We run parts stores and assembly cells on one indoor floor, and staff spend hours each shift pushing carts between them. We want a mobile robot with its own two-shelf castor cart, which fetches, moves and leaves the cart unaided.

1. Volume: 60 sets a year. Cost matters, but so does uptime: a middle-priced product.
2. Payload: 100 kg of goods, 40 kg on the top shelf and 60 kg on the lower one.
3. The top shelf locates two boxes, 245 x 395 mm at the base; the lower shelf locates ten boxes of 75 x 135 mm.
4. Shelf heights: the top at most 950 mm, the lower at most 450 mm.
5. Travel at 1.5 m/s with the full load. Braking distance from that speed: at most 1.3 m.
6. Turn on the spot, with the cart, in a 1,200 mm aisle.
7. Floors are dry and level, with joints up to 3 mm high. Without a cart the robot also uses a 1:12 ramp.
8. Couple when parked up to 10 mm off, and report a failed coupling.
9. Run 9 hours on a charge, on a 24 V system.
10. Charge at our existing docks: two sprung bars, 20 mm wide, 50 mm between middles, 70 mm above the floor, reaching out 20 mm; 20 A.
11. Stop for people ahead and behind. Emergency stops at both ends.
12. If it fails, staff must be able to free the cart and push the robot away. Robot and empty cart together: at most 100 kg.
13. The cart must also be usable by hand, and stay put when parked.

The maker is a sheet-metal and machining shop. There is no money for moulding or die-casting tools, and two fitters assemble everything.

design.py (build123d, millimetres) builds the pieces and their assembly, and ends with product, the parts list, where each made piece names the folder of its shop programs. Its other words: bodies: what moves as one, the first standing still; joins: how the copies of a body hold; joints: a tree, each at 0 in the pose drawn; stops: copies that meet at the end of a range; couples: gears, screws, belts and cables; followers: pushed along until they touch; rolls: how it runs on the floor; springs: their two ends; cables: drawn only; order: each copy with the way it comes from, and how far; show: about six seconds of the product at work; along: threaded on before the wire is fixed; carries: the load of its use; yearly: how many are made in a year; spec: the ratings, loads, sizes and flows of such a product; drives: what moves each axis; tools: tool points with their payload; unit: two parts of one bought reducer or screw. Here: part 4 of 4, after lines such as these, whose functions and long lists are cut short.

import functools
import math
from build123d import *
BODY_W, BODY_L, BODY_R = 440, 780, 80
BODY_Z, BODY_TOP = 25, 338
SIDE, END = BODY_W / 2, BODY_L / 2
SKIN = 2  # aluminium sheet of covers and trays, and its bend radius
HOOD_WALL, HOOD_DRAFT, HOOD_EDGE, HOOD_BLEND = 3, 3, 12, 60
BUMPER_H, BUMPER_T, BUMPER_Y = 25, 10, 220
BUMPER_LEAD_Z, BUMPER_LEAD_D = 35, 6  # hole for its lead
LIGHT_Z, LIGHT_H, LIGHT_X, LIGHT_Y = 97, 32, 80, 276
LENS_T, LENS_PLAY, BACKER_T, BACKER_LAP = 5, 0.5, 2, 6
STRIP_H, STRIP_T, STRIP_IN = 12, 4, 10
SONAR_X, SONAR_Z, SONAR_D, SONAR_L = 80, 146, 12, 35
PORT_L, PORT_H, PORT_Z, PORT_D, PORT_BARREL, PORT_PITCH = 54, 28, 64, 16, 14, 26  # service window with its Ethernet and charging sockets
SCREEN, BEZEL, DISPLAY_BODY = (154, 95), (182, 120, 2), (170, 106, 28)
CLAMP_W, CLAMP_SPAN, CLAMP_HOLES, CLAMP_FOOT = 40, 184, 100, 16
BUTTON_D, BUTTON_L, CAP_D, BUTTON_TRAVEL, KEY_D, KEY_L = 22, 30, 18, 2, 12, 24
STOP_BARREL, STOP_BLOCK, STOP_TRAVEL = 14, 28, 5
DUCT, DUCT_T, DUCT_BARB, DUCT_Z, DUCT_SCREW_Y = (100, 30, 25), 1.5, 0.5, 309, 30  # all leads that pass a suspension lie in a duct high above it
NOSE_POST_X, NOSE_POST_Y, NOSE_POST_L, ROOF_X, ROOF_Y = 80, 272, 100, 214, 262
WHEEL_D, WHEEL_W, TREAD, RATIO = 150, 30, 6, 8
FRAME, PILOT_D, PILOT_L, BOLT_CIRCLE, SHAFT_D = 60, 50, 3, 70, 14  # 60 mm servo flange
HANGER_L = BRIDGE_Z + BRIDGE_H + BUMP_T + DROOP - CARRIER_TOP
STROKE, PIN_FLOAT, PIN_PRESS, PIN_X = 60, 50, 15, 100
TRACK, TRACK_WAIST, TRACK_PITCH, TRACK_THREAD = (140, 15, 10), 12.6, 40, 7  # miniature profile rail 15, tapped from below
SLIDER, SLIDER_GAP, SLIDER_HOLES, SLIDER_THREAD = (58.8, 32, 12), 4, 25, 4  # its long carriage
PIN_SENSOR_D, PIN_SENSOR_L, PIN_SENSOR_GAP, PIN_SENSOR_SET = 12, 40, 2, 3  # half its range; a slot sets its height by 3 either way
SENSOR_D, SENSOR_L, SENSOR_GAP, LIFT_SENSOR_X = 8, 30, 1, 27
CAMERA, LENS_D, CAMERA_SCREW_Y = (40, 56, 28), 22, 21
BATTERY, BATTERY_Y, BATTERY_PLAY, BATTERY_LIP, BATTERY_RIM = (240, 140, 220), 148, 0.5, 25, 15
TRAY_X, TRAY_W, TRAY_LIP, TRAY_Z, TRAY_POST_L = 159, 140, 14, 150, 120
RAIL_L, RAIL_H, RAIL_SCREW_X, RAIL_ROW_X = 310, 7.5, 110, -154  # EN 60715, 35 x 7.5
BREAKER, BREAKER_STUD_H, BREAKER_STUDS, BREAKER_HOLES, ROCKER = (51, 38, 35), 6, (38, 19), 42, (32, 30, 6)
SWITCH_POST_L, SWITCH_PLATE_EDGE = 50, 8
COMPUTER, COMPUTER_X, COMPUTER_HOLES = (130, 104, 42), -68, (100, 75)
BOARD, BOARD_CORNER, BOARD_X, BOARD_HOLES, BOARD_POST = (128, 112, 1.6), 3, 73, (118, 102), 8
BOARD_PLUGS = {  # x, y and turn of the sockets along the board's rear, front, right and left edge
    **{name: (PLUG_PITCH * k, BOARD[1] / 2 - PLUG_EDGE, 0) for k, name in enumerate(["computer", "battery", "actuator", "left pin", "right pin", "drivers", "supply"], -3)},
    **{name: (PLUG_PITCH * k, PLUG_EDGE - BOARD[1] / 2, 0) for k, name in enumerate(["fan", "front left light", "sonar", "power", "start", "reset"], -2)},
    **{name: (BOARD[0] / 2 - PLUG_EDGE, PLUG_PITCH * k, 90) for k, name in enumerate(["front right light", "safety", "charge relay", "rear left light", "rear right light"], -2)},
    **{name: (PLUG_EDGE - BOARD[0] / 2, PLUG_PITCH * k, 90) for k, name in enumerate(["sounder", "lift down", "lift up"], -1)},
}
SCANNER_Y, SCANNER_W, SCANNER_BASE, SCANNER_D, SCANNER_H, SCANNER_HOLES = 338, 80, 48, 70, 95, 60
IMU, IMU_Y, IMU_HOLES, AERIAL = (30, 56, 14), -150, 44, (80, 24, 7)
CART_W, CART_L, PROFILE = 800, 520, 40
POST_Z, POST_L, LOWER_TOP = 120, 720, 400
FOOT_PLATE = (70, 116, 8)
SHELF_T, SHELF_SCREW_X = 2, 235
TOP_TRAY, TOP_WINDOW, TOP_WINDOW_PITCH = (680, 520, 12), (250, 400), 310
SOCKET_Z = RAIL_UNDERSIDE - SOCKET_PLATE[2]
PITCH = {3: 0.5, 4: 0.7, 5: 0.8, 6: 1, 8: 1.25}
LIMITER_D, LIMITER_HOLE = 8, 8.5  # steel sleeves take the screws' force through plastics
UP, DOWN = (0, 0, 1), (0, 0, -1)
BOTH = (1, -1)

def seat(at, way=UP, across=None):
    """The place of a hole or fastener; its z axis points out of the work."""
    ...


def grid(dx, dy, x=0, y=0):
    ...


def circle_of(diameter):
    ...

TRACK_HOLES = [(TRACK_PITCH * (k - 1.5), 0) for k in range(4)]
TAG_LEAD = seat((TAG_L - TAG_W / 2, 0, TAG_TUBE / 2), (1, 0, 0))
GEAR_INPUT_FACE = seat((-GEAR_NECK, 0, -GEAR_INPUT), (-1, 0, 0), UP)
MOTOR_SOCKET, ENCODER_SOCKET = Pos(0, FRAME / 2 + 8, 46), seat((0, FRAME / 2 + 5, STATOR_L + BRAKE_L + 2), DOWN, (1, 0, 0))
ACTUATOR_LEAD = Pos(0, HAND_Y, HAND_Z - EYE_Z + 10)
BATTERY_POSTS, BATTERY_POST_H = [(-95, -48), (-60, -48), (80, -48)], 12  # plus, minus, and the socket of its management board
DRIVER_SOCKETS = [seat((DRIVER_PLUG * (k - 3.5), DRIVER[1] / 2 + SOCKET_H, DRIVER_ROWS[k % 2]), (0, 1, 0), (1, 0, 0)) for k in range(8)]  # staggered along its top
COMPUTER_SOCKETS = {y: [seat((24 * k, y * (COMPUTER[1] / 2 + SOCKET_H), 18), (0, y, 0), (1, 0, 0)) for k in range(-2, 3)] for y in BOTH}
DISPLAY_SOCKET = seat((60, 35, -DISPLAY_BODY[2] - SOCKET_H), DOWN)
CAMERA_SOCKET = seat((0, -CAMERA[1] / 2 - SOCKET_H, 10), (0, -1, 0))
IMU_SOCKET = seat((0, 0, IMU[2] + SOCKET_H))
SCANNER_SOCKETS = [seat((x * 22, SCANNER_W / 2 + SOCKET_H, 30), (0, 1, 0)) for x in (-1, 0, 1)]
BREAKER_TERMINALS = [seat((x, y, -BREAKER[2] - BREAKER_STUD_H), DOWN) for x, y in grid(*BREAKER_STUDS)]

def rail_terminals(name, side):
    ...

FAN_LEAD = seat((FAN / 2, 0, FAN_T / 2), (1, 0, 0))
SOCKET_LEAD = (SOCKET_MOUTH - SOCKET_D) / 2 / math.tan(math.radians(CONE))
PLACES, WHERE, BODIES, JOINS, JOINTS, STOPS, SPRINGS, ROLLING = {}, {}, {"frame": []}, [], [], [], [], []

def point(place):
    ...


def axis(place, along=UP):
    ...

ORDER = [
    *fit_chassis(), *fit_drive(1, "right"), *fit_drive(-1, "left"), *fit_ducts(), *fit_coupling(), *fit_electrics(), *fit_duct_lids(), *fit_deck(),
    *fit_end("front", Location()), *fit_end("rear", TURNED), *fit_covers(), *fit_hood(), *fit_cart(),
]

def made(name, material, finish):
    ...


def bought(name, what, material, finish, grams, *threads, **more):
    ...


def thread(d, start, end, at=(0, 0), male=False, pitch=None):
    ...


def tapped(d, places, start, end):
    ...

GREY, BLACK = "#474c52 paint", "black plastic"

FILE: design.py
STEEL, SHEET, BILLET = "mild steel S235", "aluminium 5052-H32", "aluminium 6061-T6"
MOTOR = "brushless servo motor 60 mm, 24 V 300 W, 0.95 N m, peak 2.85 N m, 3000 rpm, with spring brake 1.1 N m and encoder 10000"
GEARHEAD = "right-angle planetary gearbox 60 mm, 8:1, 30 N m, sealed, hollow shaft 14"
DRIVE_WHEEL = "drive wheel 150 x 30, polyurethane cast and bonded on aluminium, bore 20 with keyway, 150 kg"
ACTUATOR = "electric linear actuator 24 V 25 W, 400 N, 20 mm/s, stroke 60, self-locking, with end switches and hand drive"
LIFT_GUIDE = "profile rail and carriage miniature 15, long, 140 long, 6.37 kN, tapped M4 from below"
PENNY_WASHER = "large or penny washer M5, 25 x 1.5, zinc steel"
CASE_FAN = "fan 24 V 2 W, 60 square, 25 deep, closed corners"
SCANNER = "safety laser scanner 24 V 6 W, 270 degrees, PL d, with switched field sets"
DISPLAY = "7 inch touch display 24 V 6 W"
STOP_BUTTON = "emergency stop button 22 mm, 40 mm low head, twist release, 2 NC"
ROBOT_CASTOR = "swivel castor 75 x 25 polyurethane, plate 70 x 70, 100 high, 75 kg"
CART_CASTOR = "swivel castor with brake 75 x 25 polyurethane, plate 70 x 70, 112 high, 75 kg"
BUTTONS = {
    "Power": ("panel push button 22 mm, latching, 5 A, lit white 24 V", "white plastic"), "Reset": ("panel push button 22 mm, momentary, 5 A, lit red 24 V", "#f0303c plastic"),
    "Start": ("panel push button 22 mm, momentary, 5 A", "stainless steel"),
}
SCREW_STANDARDS = {"Cap": "ISO4762", "Button": "ISO7380", "Countersunk": "ISO10642"}
INPUT_THREADS = [{"male": False, "d": 5, "pitch": PITCH[5], "from": point(GEAR_INPUT_FACE * Pos(x, y, 0)), "to": point(GEAR_INPUT_FACE * Pos(x, y, -14))} for x, y in circle_of(BOLT_CIRCLE)]

PIECES = {
    **made("Hood", "ABS", GREY), **made("Front skirt", SHEET, GREY), **made("Rear skirt", SHEET, GREY), **made("Slot floor", SHEET, GREY), **made("Slot roof", SHEET, "black paint"),
    **made("Right cover", SHEET, GREY), **made("Left cover", SHEET, GREY), **made("Hatch", SHEET, "#686d6a paint"), **made("Side label", "acrylic", "#d8dad6 plastic"),
    **made("Emblem", "acrylic", "white plastic"), **made("Light lens", "acrylic", "#f0faff plastic"), **made("Lens backer", "acrylic", "clear"),
    **made("Button plate", SHEET, "#55585e paint"), **made("Display clamp", SHEET, "aluminium"), **made("Clamp pad", "foam", "black foam"), **made("Stop backer", SHEET, "aluminium"),
    **made("Base pan", STEEL, "black paint"), **made("Side wall", STEEL, "black paint"), **made("Cross member", STEEL, "black paint"), **made("Lug", STEEL, "black paint"),
    **made("Wheel housing", STEEL, "black paint"), **made("Socket bracket", SHEET, "aluminium"), **made("Bush spacer", "aluminium 6063-T6", "aluminium"),
    **made("Battery tray", STEEL, "black paint"), **made("Deck", BILLET, "aluminium"), **made("Power tray", SHEET, "aluminium"), **made("Computer tray", SHEET, "aluminium"),
    **made("Battery bar", SHEET, "aluminium"), **made("Battery pad", "foam", "black foam"), **made("Scanner plate", BILLET, "aluminium"), **made("Levelling pad", "rubber EPDM", "black rubber"),
    **made("Contact block", "acetal (POM)", BLACK), **made("Contact pad", "copper", "nickel"), **made("Contact sleeve", "brass C360", "nickel"),
    **made("Service panel", SHEET, "aluminium"), **made("Control board", "FR4", "green"),
    **made("Carrier", BILLET, "aluminium"), **made("Axle", "alloy steel 42CrMo4", "blackened steel"), **made("Inner spacer", "free-cutting steel 11SMnPb30", "blackened steel"),
    **made("Outer spacer", BILLET, "aluminium"), **made("End washer", "free-cutting steel 11SMnPb30", "zinc steel"),
    **made("Guide shaft", "hardened shaft steel", "ground steel"), **made("Guide bridge", BILLET, "aluminium"), **made("Spring guide", "acetal (POM)", "white plastic"),
    **made("Suspension spring", "spring steel", "blackened steel"), **made("Bump washer", "rubber NR", "black rubber"),
    **made("Coupling pin", "steel C45", "ground steel"), **made("Pin spring", "spring steel", "blackened steel"), **made("Pin flag", "free-cutting steel 11SMnPb30", "blackened steel"),
    **made("Pin housing", BILLET, "aluminium"), **made("Crossbar", BILLET, "aluminium"), **made("Actuator foot", BILLET, "aluminium"),
    **made("Lift column", BILLET, "aluminium"), **made("Key tube", "aluminium 6063-T6", "aluminium"),
    **made("Post", "aluminium 6063-T6", "aluminium"), **made("Long rail", "aluminium 6063-T6", "aluminium"), **made("Short rail", "aluminium 6063-T6", "aluminium"),
    **made("Foot plate", BILLET, "aluminium"), **made("Shelf plate", SHEET, "#888a82 paint"), **made("Top tray", "acrylic", "#666763 plastic"), **made("Pocket tray", "acrylic", "#6c6e6e plastic"),
    **made("Socket plate", BILLET, "aluminium"), **made("Socket cup", "steel C45", "zinc steel"),
    **bought("Wheel hub", DRIVE_WHEEL, "aluminium", "aluminium", 460), **bought("Tyre", DRIVE_WHEEL, "TPU", "#3a3a3a rubber", 95),
    **bought("Motor stator", MOTOR, "aluminium", "black paint", 780), **bought("Motor rotor", MOTOR, "steel", "steel", 330),
    **bought("Motor brake", MOTOR, "steel", "grey paint", 400), **bought("Motor encoder", MOTOR, "aluminium", BLACK, 90),
    **bought("Gearhead case", GEARHEAD, "aluminium", "aluminium", 1150, *tapped(5, circle_of(BOLT_CIRCLE), 0, -12), *INPUT_THREADS),
    **bought("Gearhead output", GEARHEAD, "steel", "steel", 380), **bought("Gearhead input", GEARHEAD, "steel", "steel", 170),
    "Bearing outer ring": {"bought": "BEARING 6005"}, "Bearing inner ring": {"bought": "BEARING 6005"},
    **bought("Bearing circlip", "bore circlip DIN 472 47 x 1.75, groove 49.5 x 1.85", "spring steel", "blackened spring steel", 7, flexible=True),
    **bought("Bush circlip", "bore circlip DIN 472 21 x 1, groove 22 x 1.1", "spring steel", "blackened spring steel", 1, flexible=True),
    **bought("Wheel key", "parallel key DIN6885 A 6 x 6 x 20, steel C45", "steel C45", "bright steel", 5.3), **bought("Gearhead key", "parallel key DIN6885 A 5 x 5 x 25, steel C45", "steel C45", "bright steel", 4.7),
    **bought("Ball bush", "linear ball bush 12 x 21 x 30, standard, 410 N", "bearing steel", "ground steel", 32),
    **bought("Hanger washer", PENNY_WASHER, "steel", "zinc steel", 5.5), **bought("Pin washer", PENNY_WASHER, "steel", "zinc steel", 5.5),
    **bought("Robot castor plate", ROBOT_CASTOR, "zinc steel", "zinc steel", 150), **bought("Robot castor fork", ROBOT_CASTOR, "zinc steel", "zinc steel", 195), **bought("Robot castor wheel", ROBOT_CASTOR, "rubber", "#3a3a3a rubber", 90),
    **bought("Cart castor plate", CART_CASTOR, "steel", "black paint", 160), **bought("Cart castor fork", CART_CASTOR, "steel", "black paint", 280), **bought("Cart castor wheel", CART_CASTOR, "rubber", "#30322f rubber", 90),
    **bought("Actuator case", ACTUATOR, "aluminium", "grey paint", 720), **bought("Actuator rod", ACTUATOR, "stainless steel 304", "stainless steel", 120),
    **bought("Lift rail", LIFT_GUIDE, "bearing steel", "ground steel", 150, *tapped(4, TRACK_HOLES, 0, TRACK_THREAD)),
    **bought("Lift carriage", LIFT_GUIDE, "bearing steel", "ground steel", 92, *tapped(3, grid(SLIDER_HOLES, SLIDER_HOLES), SLIDER_GAP + SLIDER[2], SLIDER_GAP + SLIDER[2] - SLIDER_THREAD)),
    **bought("Pin circlip", "shaft circlip DIN 471 20 x 1.2, groove 19 x 1.3", "spring steel", "blackened spring steel", 1.308, flexible=True),
    **bought("Shoulder screw", "shoulder screw ISO 7379 8 x 25, M6", "steel", "blackened steel", 17, thread(6, -25, -36, male=True)),
    **bought("Pin bush", "sintered bronze bush 20 x 26 x 30", "sintered bronze SINT-A50, oil-soaked", "bronze", 43), **bought("Pin wiper", "rod wiper 20 x 28 x 5, metal cased", "rubber NBR", "black rubber", 4),
    **bought("Pin sensor", "inductive proximity sensor M12, flush, 24 V, PNP, 4 mm on steel", "brass", "nickel", 20, thread(12, 0, -PIN_SENSOR_L, male=True, pitch=1)),
    **bought("Lift sensor", "inductive proximity sensor M8, 24 V, PNP, 2 mm on all metals", "stainless steel 304", "stainless steel", 11, thread(8, 0, -SENSOR_L, male=True, pitch=1)),
    **bought("Sensor nut", "panel nut M8 x 1", "brass", "nickel", 3, thread(8, 0, 3, pitch=1)), **bought("Pin sensor nut", "panel nut M12 x 1, 17 across flats", "brass", "nickel", 4.5, thread(12, 0, 4, pitch=1)),
    **bought("Battery", "lithium iron phosphate battery 25.6 V 50 Ah, with protection board, enable input, fuse and thermistor", "ABS", "#20407c plastic", 12500),
    **bought("Servo driver", "servo driver 24 V, 20 A, 50 A peak, CAN, with ramp stop, safe torque off, encoder output, brake output and brake release input", "aluminium", "#303438 paint", 380),
    **bought("Computer", "fanless computer 24 V 20 W, with CAN, Ethernet and wireless", "aluminium", "#303438 paint", 850, *tapped(4, grid(*COMPUTER_HOLES), 0, 11)),
    **bought("DIN rail", f"DIN rail 35 x 7.5, {RAIL_L} long", "zinc steel", "zinc steel", 105), **bought("Rail stop", "end bracket for a 35 mm rail, rail clip with screw", "PA6", "grey plastic", 12),
    **bought("Breaker", "DC circuit breaker and main switch, 2 poles, 50 A, flat rocker, for a panel, with insulating boots on its studs", "PA6", BLACK, 140, *tapped(3, [(x * BREAKER_HOLES / 2, 0) for x in BOTH], 0, -7)),
    **bought("Distribution block", "fused distribution block, 2 poles, 100 A, rail clip", "PA6", "grey plastic", 175),
    **bought("Precharge relay", "relay module 6 A, 2 poles with 10 ohm precharge resistors, coil 24 V, rail clip", "PA6", "grey plastic", 60),
    **bought("Charge relay", "relay 40 A, coil 24 V, rail clip", "PA6", "grey plastic", 120), **bought("Contactor", "DC contactor, 2 poles, 50 A, with twin terminals and mirror contact, coil 24 V, rail clip", "PA6", "dark grey plastic", 420),
    **bought("Converter", "potted DC/DC converter 18 to 36 V in, 24 V 120 W out, rail clip", "PC", "#4870a8 plastic", 280),
    **bought("Safety relay", "programmable safety relay 24 V, 20 inputs, 14 outputs, with speed monitor for two encoders, rail clip", "PC", "yellow plastic", 420),
    **bought("Scanner body", SCANNER, "aluminium", "#303030 paint", 380, *tapped(4, grid(SCANNER_HOLES, SCANNER_HOLES), 0, 11)), **bought("Scanner head", SCANNER, "PC", BLACK, 120),
    **bought("Cart camera", "code reading camera, USB 5 V 2 W", "aluminium", "black paint", 110, *tapped(5, [(0, y * CAMERA_SCREW_Y) for y in BOTH], CAMERA[2], CAMERA[2] - 11)),
    **bought("Inertial sensor", "inertial sensor, 6 axes, USB 5 V", "aluminium", "#d06020 paint", 35), **bought("Aerial", "flat wireless antenna for metal surfaces, self-adhesive", "ABS", BLACK, 20),
    **bought("Fan case", CASE_FAN, "PBT-GF30", BLACK, 42), **bought("Fan impeller", CASE_FAN, "PBT-GF30", "dark grey plastic", 26),
    **bought("Fan guard", "wire finger guard for a 60 mm fan", "steel", "chrome", 10),
    **bought("Sonar", "ultrasonic sensor M12, 24 V", "brass", BLACK, 18, thread(12, 0, -SONAR_L, male=True, pitch=1)),
    **bought("Sounder", "sealed panel sounder 22 mm, 24 V 0.5 W, IP65", "PA6", BLACK, 18, thread(22, 0, -BUTTON_L, male=True, pitch=1)),
    **bought("Charging socket", "panel socket for a hand charger, 2 poles, 30 V 12 A", "brass", "nickel", 22, thread(16, 0, -PORT_BARREL, male=True, pitch=1.5)),
    **bought("Key switch", "key switch 12 mm, 1 A, 1 NO and 1 NC contact", "zinc", "chrome", 16, thread(12, 0, -KEY_L, male=True, pitch=1)), **bought("Barrel nut", "panel nut M12 x 1", "brass", "nickel", 2, thread(12, 0, 3, pitch=1)),
    **bought("Service socket", "M12 push-pull Ethernet panel socket", "brass", "nickel", 22, thread(16, 0, -PORT_BARREL, male=True, pitch=1.5)), **bought("Socket nut", "panel nut M16 x 1.5", "brass", "nickel", 3, thread(16, 0, 3, pitch=1.5)),
    **{k: v for name, (what, finish) in BUTTONS.items() for k, v in (bought(f"{name} button", what, "stainless steel 304", "stainless steel", 29, thread(22, 0, -BUTTON_L, male=True, pitch=1)) | bought(f"{name} button cap", what, "PC", finish, 3)).items()},
    **bought("Button nut", "panel nut M22 x 1", "brass", "nickel", 5, thread(22, 0, 3, pitch=1)),
    **bought("Stop button", STOP_BUTTON, "PA6", BLACK, 14, thread(22, 0, -STOP_BARREL, male=True, pitch=1)), **bought("Stop button head", STOP_BUTTON, "PA6", "#e03c30 plastic", 14), **bought("Stop contacts", STOP_BUTTON, "PA6", "grey plastic", 28),
    **bought("Display case", DISPLAY, "aluminium", "#202428 paint", 430, *tapped(4, [(x * CLAMP_HOLES / 2, 0) for x in BOTH], -DISPLAY_BODY[2], 11 - DISPLAY_BODY[2])), **bought("Display screen", DISPLAY, "glass", "#dfe6ff plastic", 70),
    **bought("Light strip", "flexible LED light strip 24 V 3 W, in a clear sleeve", "PVC", "white plastic", 12),
    **bought("Bumper edge", "pressure-sensitive safety edge 25 x 10, self-adhesive", "rubber EPDM", "#383c40 rubber", 170),
    **bought("Wall grommet", "push-in rubber grommet for a 40 mm hole in 1.5 mm sheet", "rubber", "black rubber", 6, flexible=True), **bought("Pan grommet", "push-in rubber grommet for a 25 mm hole in 4 mm sheet", "rubber", "black rubber", 4, flexible=True),
    **bought("Window grommet", "push-in rubber grommet for a 120 x 50 mm window in 1.5 mm sheet", "rubber", "black rubber", 11, flexible=True),
    **bought("Bay grommet", "push-in rubber grommet for a 100 x 34 mm window in 2.5 mm sheet", "rubber", "black rubber", 9, flexible=True),
    **bought("Key grommet", "push-in rubber grommet for a 16 mm hole in 2 mm sheet", "rubber", "black rubber", 1.5, flexible=True),
    **bought("Cable duct", f"PVC wiring duct 30 x 25, {DUCT[0]} long", "PVC", "grey plastic", 15), **bought("Duct lid", f"snap-on lid for a 30 mm wiring duct, {DUCT[0]} long", "PVC", "grey plastic", 7, flexible=True),
    **bought("Gusset", "die-cast corner bracket for 40 profile, slot 8", "aluminium A380", "aluminium", 36), **bought("End cap", "end cap for profile 40 x 40", "PA6-GF30", "grey plastic", 6),
    **bought("Slot nut", "T-slot nut for profile, slot 8, M6, steel", "mild steel", "zinc steel", 13.8, thread(6, 1.2, -6.4)),
    **{k: v for name, size, length in (("Nose post", 4, NOSE_POST_L), ("Tray post", 4, TRAY_POST_L), ("Switch post", 4, SWITCH_POST_L), ("Hanger", 5, HANGER_L))
       for k, v in bought(name, f"male-female hexagon standoff M{size} x {length:g} + 8, 8 across flats, steel", "steel", "zinc steel", round(0.43 * length),
                          thread(size, 0, -8, male=True), thread(size, length, length - 2 * size - 2)).items()},
    **bought("Ring terminal", "bare ring terminal 4 mm2, M5", "copper, tinned", "tin", 1.5), **bought("Spring washer", "conical spring washer DIN 6796 M5, 11 x 5.3 x 1.2", "spring steel", "zinc steel", 0.7),
    "Board standoff": {"bought": f"STANDOFF M3x{BOARD_POST + SKIN}"}, "Clinch nut M4": {"bought": "CLINCH M4"}, "Clinch nut M6": {"bought": "CLINCH M6"},
    **bought("Hood limiter", f"compression limiter sleeve for M6, {LIMITER_D} x {HOOD_WALL}, steel", "steel", "zinc steel", 0.4),
    **bought("Tray limiter", f"compression limiter sleeve for M6, {LIMITER_D} x {TOP_TRAY[2]}, steel", "steel", "zinc steel", 1.7),
    "Washer M6": {"bought": "ISO7089 M6", "finish": "zinc steel"}, "Washer M4": {"bought": "ISO7089 M4", "finish": "zinc steel"},
    "Lock nut M3": {"bought": "ISO10511 M3"}, "Nut M5": {"bought": "ISO4032 M5"},
    **{name: {"bought": f"{SCREW_STANDARDS[name.split()[0]]} {name.split()[-1]}", "finish": "zinc steel"} for name in PLACES if name.split()[0] in SCREW_STANDARDS and "screw" in name},
}

FRONT, REAR, CABLE_BEND = -1, 1, 3.5
RED, DARK, ORANGE, GREEN, YELLOW, SIGNAL = (f"{colour} rubber" for colour in ("red", "black", "orange", "green", "yellow", "grey"))


def port(copy, at=Location()):
    """Where a cable meets a copy: its body, and a place whose z axis points along the cable."""
    return next(body for body, names in BODIES.items() if copy in names), WHERE[copy] * at


def behind(copy, depth, aside=0):
    return port(copy, seat((0, aside, -depth), DOWN))


def terminal(copy, side, k):
    return port(copy, rail_terminals(copy.split("-")[0], side)[k])


def driver(k, use):
    return port(f"Servo driver-{k}", DRIVER_SOCKETS[["plus", "minus", "encoder", "motor", "stop", "speed", "bus in", "bus out"].index(use)])


def breaker(k):
    return port("Breaker-1", BREAKER_TERMINALS[k])


def scanner(k, use):
    return port(f"Scanner body-{k}", SCANNER_SOCKETS[["data", "field", "stop"].index(use)])


def computer(side, k):
    return port("Computer-1", COMPUTER_SOCKETS[side][k])


def board(name, aside=0):
    x, y, turn = BOARD_PLUGS[name]
    return port("Control board-1", Location((x, y, BOARD[2]), turn) * Pos(aside, 0))


def battery(k):
    return port("Battery-1", Pos(*BATTERY_POSTS[k], BATTERY[2] + BATTERY_POST_H))


def light(k):
    return port(f"Light strip-{k}", seat((LIGHT_X + 2 * STRIP_IN, SKIN + BACKER_T + STRIP_T / 2 - END, STRIP_H / 2 * (1 if k % 2 else -1)), UP if k % 2 else DOWN))


def bumper(k):
    return port(f"Bumper edge-{k}", seat((0, -END, BUMPER_LEAD_Z - BODY_Z), (0, 1, 0)))


def cable(d, finish, start, end, *corners, carried=1):
    """A cable round these corners. The first so many points of it move with its start; a slack span follows."""
    corners = [Vector(corner) for corner in corners]
    for k, (_, socket) in ((0, start), (-1, end)):  # it leaves each plug straight
        corners[k] = point_on(socket, corners[k])
    path = [start[1].position, *corners, end[1].position]
    ways = [(b - a).normalized() for a, b in zip(path, path[1:])]
    spots = [(path[0], ways[0])]
    for corner, before, after in zip(corners, ways, ways[1:]):
        reach = CABLE_BEND * d * math.tan(math.radians(before.get_angle(after)) / 2)
        spots += [(corner - before * reach, before), (corner + after * reach, after)]
    spots.append((path[-1], ways[-1]))
    spots = [spot for spot, last in zip(spots, [None, *spots]) if not last or (spot[0] - last[0]).length > 1]
    return {"d": d, "finish": finish, "through": [[(start if k < carried else end)[0], [round(v, 2) for v in at], [round(v, 3) + 0.0 for v in way]] for k, (at, way) in enumerate(spots)]}


def point_on(socket, near):
    way = Vector(axis(socket))
    return socket.position + way * way.dot(near - socket.position)


CABLES = [
    # battery, main switch, contactors and drivers
    cable(5, RED, battery(0), breaker(2), (-95, 100, 281), (-130, 100, 281), (-130, 100, 130), (-130, 154, 130)),
    cable(5, DARK, battery(1), breaker(3), (-60, 100, 294), (-137, 100, 294), (-137, 100, 112), (-137, 154, 112)),
    cable(5, RED, breaker(0), terminal("Distribution block-1", REAR, 0), (-152, 116, 130), (-152, 86, 138), (-153, 86, 300), (-153, -70, 300), (-153, -70, 240), (-153, -122, 240), (-115, -122, 240)),
    cable(5, DARK, breaker(1), terminal("Distribution block-1", REAR, 4), (-146, 116, 112), (-146, 116, 300), (-146, -76, 300), (-146, -76, 208), (-83, -76, 208), (-83, -122, 208)),
    cable(5, RED, terminal("Distribution block-1", REAR, 2), terminal("Contactor-1", REAR, 0), (-99, -122, 224), (-58, -119, 224)),
    cable(5, RED, terminal("Distribution block-1", REAR, 1), terminal("Contactor-1", REAR, 2), (-107, -122, 238), (-40, -119, 238)),
    cable(5, RED, terminal("Contactor-1", FRONT, 0), terminal("Contactor-2", FRONT, 0), (-58, -183, 224), (-58, -220, 224), (-14, -220, 224), (-14, -183, 224)),
    cable(5, RED, terminal("Contactor-1", FRONT, 2), terminal("Contactor-2", FRONT, 2), (-40, -183, 224), (4, -183, 224)),
    cable(5, RED, terminal("Contactor-2", REAR, 2), driver(1, "plus"), (4, -119, 232), (4, -177, 232), (134, -177, 232), (134, -177, 196), (170, -177, 196)),
    cable(5, RED, terminal("Contactor-2", REAR, 0), driver(2, "plus"), (-14, -119, 224), (-14, -54, 224), (-112, -54, 224), (-112, -54, 122), (-112, -93, 122), (-170, -93, 122)),
    cable(5, DARK, terminal("Distribution block-1", FRONT, 5), driver(1, "minus"), (-75, -180, 208), (-75, -228, 208), (-75, -228, 128), (116, -228, 128), (116, -165, 128), (186, -165, 128)),
    cable(5, DARK, terminal("Distribution block-1", FRONT, 4), driver(2, "minus"), (-83, -180, 216), (-83, -70, 216), (-83, -70, 128), (-83, -105, 128), (-186, -105, 128)),
    cable(2.5, RED, terminal("Contactor-1", REAR, 1), terminal("Precharge relay-1", FRONT, 0), (-50, -119, 216), (-50, -92, 216), (50, -92, 216), (50, -126, 216), (30, -126, 216), (30, -185, 216)),
    cable(2.5, RED, terminal("Precharge relay-1", REAR, 0), terminal("Contactor-2", REAR, 1), (30, -117, 216), (30, -96, 216), (-4, -96, 216), (-4, -119, 216)),
    cable(2.5, RED, terminal("Precharge relay-1", REAR, 1), terminal("Contactor-2", REAR, 3), (36, -117, 217), (13, -119, 217)),
    # charging
    cable(4, RED, port("Ring terminal-2", TAG_LEAD), terminal("Charge relay-1", REAR, 0), (-58, 371, 70), (-40, 266, 70), (-40, 266, 146), (-40, 226, 146), (-40, 226, 306), (-141, 226, 306), (-141, -66, 306), (-128, -66, 226), (-139, -117, 226)),
    cable(4, RED, terminal("Charge relay-1", FRONT, 0), terminal("Distribution block-1", FRONT, 3), (-139, -185, 236), (-91, -180, 236)),
    cable(4, DARK, port("Ring terminal-1", TAG_LEAD), terminal("Distribution block-1", REAR, 5), (58, 371, 70), (58, 270, 70), (-32, 266, 70), (-32, 266, 146), (-32, 232, 146), (-32, 232, 312), (-147, 232, 312), (-147, -66, 312), (-75, -66, 312), (-75, -66, 206), (-75, -122, 206)),
    cable(3, SIGNAL, board("charge relay"), terminal("Charge relay-1", REAR, 1), (129, -151, 322), (129, -76, 322), (-126, -76, 322), (-126, -76, 252), (-126, -117, 252)),
    cable(3, RED, behind("Charging socket-1", PORT_BARREL, 3.5), terminal("Distribution block-1", REAR, 3), (178, 137, 68), (178, 137, 124), (134, 137, 124), (134, 131, 318), (-141, 131, 318), (-141, -61, 318), (-102, -61, 318), (-102, -61, 200), (-91, -122, 200)),
    cable(3, DARK, behind("Charging socket-1", PORT_BARREL, -3.5), terminal("Distribution block-1", REAR, 6), (172, 137, 60), (172, 137, 118), (128, 137, 118), (128, 137, 318), (-147, 137, 318), (-147, -67, 318), (-62, -67, 318), (-62, -67, 200), (-67, -122, 200)),
    # logic supply
    cable(2.5, RED, terminal("Distribution block-1", FRONT, 1), terminal("Converter-1", FRONT, 0), (-107, -180, 234), (-107, -202, 234), (44, -202, 234), (44, -182, 234)),
    cable(2.5, DARK, terminal("Distribution block-1", FRONT, 6), terminal("Converter-1", FRONT, 1), (-67, -180, 230), (-67, -202, 230), (55, -202, 230), (55, -182, 230)),
    cable(4, DARK, terminal("Converter-1", REAR, 2), board("supply"), (66, -120, 242), (66, -74, 242), (66, -74, 300), (118, -74, 300), (118, -103, 300)),
    cable(4, DARK, terminal("Converter-1", REAR, 0), computer(FRONT, 4), (44, -120, 248), (-20, -120, 248), (-20, -226, 248), (-20, -226, 292)),
    cable(3, DARK, terminal("Converter-1", REAR, 1), terminal("Safety relay-1", REAR, 2), (55, -120, 243), (88, -109, 243)),
    # motors, brakes and encoders
    cable(8, ORANGE, port("Motor stator-1", MOTOR_SOCKET), driver(1, "motor"), (62, -141, 113), (186, -141, 132), carried=3),
    cable(8, ORANGE, port("Motor stator-2", MOTOR_SOCKET), driver(2, "motor"), (-62, -144, 113), (-186, -129, 132), carried=3),
    cable(4, GREEN, port("Motor encoder-1", ENCODER_SOCKET), driver(1, "encoder"), (62, -168, 110), (170, -153, 120), carried=3),
    cable(4, GREEN, port("Motor encoder-2", ENCODER_SOCKET), driver(2, "encoder"), (-62, -170, 110), (-124, -170, 104), (-124, -117, 104), (-170, -117, 122), carried=3),
    # CAN bus
    cable(4, SIGNAL, computer(REAR, 4), board("computer"), (-20, -74, 292), (28, -74, 292), (28, -74, 320), (28, -103, 320)),
    cable(4, SIGNAL, battery(2), board("battery"), (80, 100, 300), (43, 100, 300), (43, -103, 300)),
    cable(4, SIGNAL, board("drivers"), driver(1, "bus in"), (103, -103, 300), (103, -74, 300), (103, -74, 120), (103, -105, 120), (170, -105, 120)),
    cable(4, SIGNAL, driver(1, "bus out"), driver(2, "bus in"), (186, -93, 116), (130, -93, 116), (130, -93, 144), (130, -165, 144), (-140, -165, 144), (-140, -165, 116), (-170, -165, 116)),
    # stop circuit
    cable(3, YELLOW, behind("Stop contacts-1", STOP_BARREL + STOP_BLOCK), terminal("Safety relay-1", FRONT, 3), (138, -337, 239), (70, -337, 240), (70, -193, 240), (95, -193, 240)),
    cable(3, YELLOW, behind("Stop contacts-2", STOP_BARREL + STOP_BLOCK), terminal("Safety relay-1", REAR, 6), (0, 324, 245), (141, 324, 244), (141, 264, 244), (141, 264, 312), (141, -74, 312), (115, -74, 226), (115, -109, 226)),
    cable(3, YELLOW, behind("Key switch-1", KEY_L), terminal("Safety relay-1", FRONT, 7), (104, -352, 248), (74, -352, 248), (74, -193, 248), (122, -193, 248)),
    cable(4, YELLOW, scanner(1, "stop"), terminal("Safety relay-1", FRONT, 5), (22, -236, 146), (22, -236, 212), (108, -236, 212), (108, -193, 212)),
    cable(4, YELLOW, scanner(2, "stop"), terminal("Safety relay-1", REAR, 7), (-22, 224, 146), (-22, 224, 300), (141, 224, 300), (141, -66, 300), (122, -66, 220), (122, -109, 220)),
    cable(3, YELLOW, bumper(1), terminal("Safety relay-1", FRONT, 6), (0, -270, 35), (30, -270, 35), (30, -270, 156), (30, -222, 156), (115, -222, 156), (115, -222, 212), (115, -193, 212)),
    cable(3, YELLOW, bumper(2), terminal("Safety relay-1", REAR, 9), (0, 262, 35), (36, 262, 35), (36, 262, 148), (36, 236, 148), (36, 236, 300), (153, 236, 300), (153, -66, 300), (136, -66, 220), (136, -109, 220)),
    cable(3, YELLOW, terminal("Safety relay-1", FRONT, 0), terminal("Contactor-1", FRONT, 4), (74, -193, 216), (74, -218, 216), (-22, -218, 216), (-22, -183, 216)),
    cable(3, YELLOW, terminal("Safety relay-1", FRONT, 1), terminal("Contactor-2", FRONT, 4), (81, -193, 212), (81, -218, 212), (81, -218, 236), (81, -183, 236), (22, -183, 236)),
    cable(2.5, YELLOW, terminal("Safety relay-1", FRONT, 2), terminal("Precharge relay-1", FRONT, 1), (88, -193, 212), (36, -185, 212)),
    cable(3, YELLOW, terminal("Safety relay-1", FRONT, 8), driver(1, "stop"), (129, -193, 212), (129, -230, 212), (129, -230, 112), (148, -129, 112), (170, -129, 112)),
    cable(3, YELLOW, terminal("Safety relay-1", REAR, 4), driver(2, "stop"), (102, -109, 208), (102, -78, 208), (6, -78, 208), (6, -78, 127), (6, -159, 127), (-170, -159, 127), (-170, -141, 118)),
    cable(3, YELLOW, terminal("Safety relay-1", REAR, 3), board("safety"), (95, -109, 240), (95, -78, 240), (95, -78, 298), (95, -166, 298), (129, -166, 298)),
    # mirror contacts, wheel speeds and choice of the scanners' fields
    cable(2.5, YELLOW, terminal("Contactor-1", REAR, 4), terminal("Safety relay-1", REAR, 0), (-22, -119, 223), (74, -109, 223)),
    cable(2.5, YELLOW, terminal("Contactor-2", REAR, 4), terminal("Safety relay-1", REAR, 1), (22, -119, 216), (22, -98, 216), (22, -98, 236), (22, -78, 236), (81, -78, 236), (81, -109, 236)),
    cable(3, GREEN, driver(1, "speed"), terminal("Safety relay-1", FRONT, 9), (186, -117, 120), (186, -162, 120), (136, -162, 120), (136, -224, 120), (136, -224, 212), (136, -193, 212)),
    cable(3, GREEN, driver(2, "speed"), terminal("Safety relay-1", REAR, 5), (-186, -153, 132), (-16, -153, 132), (-16, -66, 128), (108, -66, 128), (108, -66, 212), (108, -109, 212)),
    cable(3, YELLOW, terminal("Safety relay-1", FRONT, 4), scanner(1, "field"), (102, -193, 212), (102, -226, 212), (102, -226, 146), (0, -226, 146)),
    cable(3, YELLOW, terminal("Safety relay-1", REAR, 8), scanner(2, "field"), (129, -109, 220), (129, -66, 220), (147, -66, 300), (147, 230, 300), (0, 230, 300), (0, 230, 146)),
    # coupling
    cable(4, DARK, port("Actuator case-1", ACTUATOR_LEAD), board("actuator"), (0, -33, 305), (58, -103, 305)),
    cable(3, SIGNAL, port("Pin sensor-1"), board("right pin"), (100, 74, 267), (100, 74, 318), (147, 74, 318), (147, -64, 318), (88, -64, 318), (88, -103, 318)),
    cable(3, SIGNAL, port("Pin sensor-2"), board("left pin"), (-100, 74, 267), (73, 74, 267), (73, 74, 304), (73, -103, 304)),
    cable(3, SIGNAL, port("Lift sensor-1"), board("lift up"), (27, 62, 268), (-8, 62, 268), (-8, 62, 298), (17, 62, 298), (17, -136, 298)),
    cable(3, SIGNAL, port("Lift sensor-2"), board("lift down"), (27, 62, 180), (52, 62, 180), (52, 62, 298), (52, -151, 298), (17, -151, 298)),
    # computer
    cable(4, GREEN, scanner(1, "data"), computer(FRONT, 2), (-22, -226, 146), (-68, -226, 146), (-68, -226, 292)),
    cable(4, GREEN, scanner(2, "data"), computer(REAR, 1), (22, 224, 146), (22, 224, 292), (22, 190, 292), (-42, 190, 292), (-42, -46, 292), (-92, -46, 292)),
    cable(4, GREEN, behind("Service socket-1", PORT_BARREL), computer(REAR, 0), (178, 163, 64), (178, 163, 121), (134, 163, 121), (134, 206, 121), (134, 206, 298), (-50, 206, 298), (-50, -38, 298), (-116, -38, 292)),

    cable(5, DARK, port("Display case-1", DISPLAY_SOCKET), computer(FRONT, 3), (30, -266, 254), (68, -266, 254), (68, -230, 254), (-44, -230, 254), (-44, -230, 292)),
    cable(3, DARK, port("Cart camera-1", CAMERA_SOCKET), computer(REAR, 3), (0, -66, 311), (0, -66, 268), (-44, -66, 268), (-44, -66, 292)),
    cable(3, DARK, port("Inertial sensor-1", IMU_SOCKET), computer(REAR, 2), (0, -150, 134), (0, -76, 134), (-68, -76, 134), (-68, -76, 292)),
    cable(3, DARK, port("Aerial-1", Pos(0, 0, AERIAL[2])), computer(FRONT, 0), (-140, -310, 240), (-116, -310, 240), (-116, -226, 240), (-116, -226, 292)),
    # panel, lights, sonar and fan
    cable(3, SIGNAL, behind("Power button-1", BUTTON_L), board("power"), (110, -267, 277), (134, -267, 277), (134, -267, 300), (134, -199, 300), (88, -199, 300)),
    cable(3, SIGNAL, behind("Reset button-1", BUTTON_L), board("reset"), (160, -262, 265), (118, -262, 265), (118, -262, 300), (118, -199, 300)),
    cable(3, SIGNAL, behind("Start button-1", BUTTON_L), board("start"), (162, -317, 264), (162, -256, 264), (103, -256, 264), (103, -256, 300), (103, -199, 300)),
    cable(1.5, RED, behind("Sounder-1", BUTTON_L, 4), board("sounder", -1.25), (110, -312, 270), (110, -262, 270), (20, -262, 270), (20, -262, 294), (17, -167, 294)),
    cable(1.5, DARK, behind("Sounder-1", BUTTON_L, -4), board("sounder", 1.25), (110, -319, 265), (110, -262, 265), (14, -262, 265), (14, -262, 297), (17, -165, 297)),
    cable(3, DARK, light(1), board("front right light"), (100, -384, 116), (100, -250, 116), (100, -250, 296), (129, -250, 296), (129, -181, 296)),
    cable(3, DARK, light(2), board("front left light"), (-100, -384, 116), (-100, -250, 116), (43, -250, 116), (43, -250, 296), (58, -199, 296)),
    cable(3, DARK, light(3), board("rear left light"), (-100, 384, 132), (129, 384, 132), (129, 258, 132), (153, 258, 132), (153, 258, 312), (153, -136, 312), (129, -136, 312)),
    cable(3, DARK, light(4), board("rear right light"), (100, 384, 116), (100, 250, 116), (100, 250, 306), (153, 250, 306), (153, -121, 306), (129, -121, 306)),
    cable(3, SIGNAL, behind("Sonar-1", SONAR_L), board("sonar"), (80, -278, 146), (34, -278, 146), (34, -250, 146), (34, -250, 302), (73, -250, 302), (73, -199, 302)),
    cable(2.5, RED, port("Fan case-1", FAN_LEAD), board("fan"), (28, -258, 250), (28, -258, 294), (43, -199, 294)),
]

product = {
    "name": "Cart-moving mobile robot with its two-shelf cart",
    "yearly": 60,
    "pieces": PIECES,
    "bodies": BODIES,
    "joins": JOINS,
    "joints": JOINTS,
    "stops": STOPS,
    "springs": SPRINGS,
    "followers": [{"joint": f"{side} pin", "between": [f"Coupling pin-{k}", f"Socket cup-{k}"], "toward": 1} for k, side in ((1, "right"), (2, "left"))],
    "couples": [{"follows": f"{side} rotor", "drive": f"{side} wheel", "ratio": way * RATIO, "between": [f"Gearhead input-{k}", f"Gearhead output-{k}"], "unit": True} for k, side, way in ((1, "right", 1), (2, "left", -1))],
    "drives": [
        *[{"joint": f"{side} wheel", "by": [f"Motor stator-{k}", f"Motor rotor-{k}"], "rated": 7, "peak": 21, "speed": 1146, "brake": True} for k, side in ((1, "right"), (2, "left"))],  # at 92% efficiency
        {"joint": "lift", "by": ["Actuator case-1", "Actuator rod-1"], "rated": 400, "peak": 400, "speed": 20, "brake": True},
    ],
    "rolls": {"along": [0, -1, 0], "wheels": ROLLING},
    "tools": [{"on": "Shelf plate-1", "at": [0, 0, LOWER_TOP + SHELF_T], "payload_kg": 100}],
    "carries": [{"on": ["Shelf plate-1"], "newtons": 600}, {"on": ["Shelf plate-2"], "newtons": 400}],  # goods stand on the plates; the trays only locate them
    # Battery rail, 25.6 V, 30 A rated and 90 A peak, 6 mm2: battery, 50 A breaker and main switch in the left side, fused distribution block; its four left rows are plus, the others minus.
    # The latching power button switches the battery's output by its enable line, which passes over the control board.
    # Motor rails, 25.6 V, 45 A peak, 6 mm2: for each servo driver from the block through one pole of both contactors in series; minus returns to the block.
    # The precharge relay fills the drivers' capacitors through 10 ohm, past the contactors, before they close; the safety relay switches it, and reads both mirror contacts before each start.
    # Charge rail, 29.2 V, 20 A, 4 mm2: the pads, through the charge relay to the block; the board holds the relay open away from the dock.
    # Hand charger, 29.2 V, 10 A, 2.5 mm2: the socket behind the right hatch, straight to a fused row of the block. It wakes a flat battery, and feeds the logic and the brake release meanwhile.
    # Logic rail, 24 V, 5 A, from the converter in two-core cables: computer with display 1.2 A, control board 2.1 A, safety relay with scanners and coils 1.2 A.
    # 5 V, 0.5 A, made on the control board, for its controller. The computer feeds display, camera and inertial sensor through their data cables.
    # Each wheel motor and its brake: one orange cable from its servo driver, which has the brake output; its encoder: the green cable to that driver, which repeats it to the safety relay.
    # CAN bus, with the drivers' logic supply: computer, control board, battery, right driver, left driver.
    # Stop buttons, scanners and bumper edges: yellow two-channel cables to the safety relay. It cuts the pin actuator's supply and has the drivers ramp down at 1 m/s2, within the tyres' grip;
    # at standstill, or when the ramp is not kept, it drops the drivers' torque and both contactors, and the brakes close (stop category 1).
    # The brakes alone give 235 N, half of the load on the tyres: they stop the loaded pair in 0.9 m without a skid, and hold it on a 1:12 ramp.
    # The safety relay chooses the scanners' fields by both wheels' speeds and the lift sensors: wide with a cart, and narrow only at the 0.1 m/s creep under a cart or to the dock.
    # It also limits travel to 1.5 m/s, curves to 0.6 m/s2 and turning to 0.3 m/s at the cart's corners.
    # The scanner slots end at the corners, so the flanks are unwatched: the robot sounds and flashes for 2 s before it sets off, and keeps to 0.3 m/s for its own length.
    # Control board outputs: pin actuator (H bridge, 1 A), four lights, fan, charge relay, reset lamp and sounder. Inputs: pin sensors, lift sensors, sonar, start, reset and the safety relay's state.
    # Coupled is the upper lift sensor with both pin sensors; a pin that is blocked, or that rose beside the plate, leaves its sensor dark. Free is the lower lift sensor.
    # Key for pushing by hand: both its contacts go to the safety relay only, which drops torque and contactors and then, at standstill, feeds the brake release inputs through the drivers' yellow cables.
    # A stop button, contacts that disagree or a wheel over 0.5 m/s close the brakes again; the robot drives only after the key is turned back and Reset is pressed.
    # Without power the pins are wound down through the left cover.
    # Computer: both scanners and the service socket by Ethernet, display, cart camera, inertial sensor, aerial.
    # Battery and charging leads pass the left suspension in its duct, stop circuit and signals the right one in the other; the leads in the middle are tied to the deck's ribs.
    # The cable ties along the runs, and the 300 mm service loop in each lead to the hood, are undrawn
    "cables": CABLES,
    "order": ORDER,
    "show": [
        {"light": True, "seconds": 0.3}, {"move": {"roll": 400}, "seconds": 1.2}, {"move": {"lift": -STROKE}, "seconds": 0.8}, {"move": {"roll": 400 + BODY_L, "cart": BODY_L}, "seconds": 1.4},
        {"move": {"roll": 400, "cart": 0}, "seconds": 1.4}, {"move": {"lift": 0}, "seconds": 0.8}, {"move": {"roll": 0}, "seconds": 1.2},
    ],
    "spec": {
        "grams": 78000, "size": [CART_W + FOOT_PLATE[0] - PROFILE, BODY_L + 2 * BUMPER_T, None], "volts": 24, "watts": 130, "run_hours": 9,
        "loads": [{"on": "Coupling pin-1", "newtons": 560, "way": [0, 1, 0], "at": [PIN_X, 0, SOCKET_Z + SOCKET_LEAD + 5]}],  # both drives' peak pull on one pin
    },
}
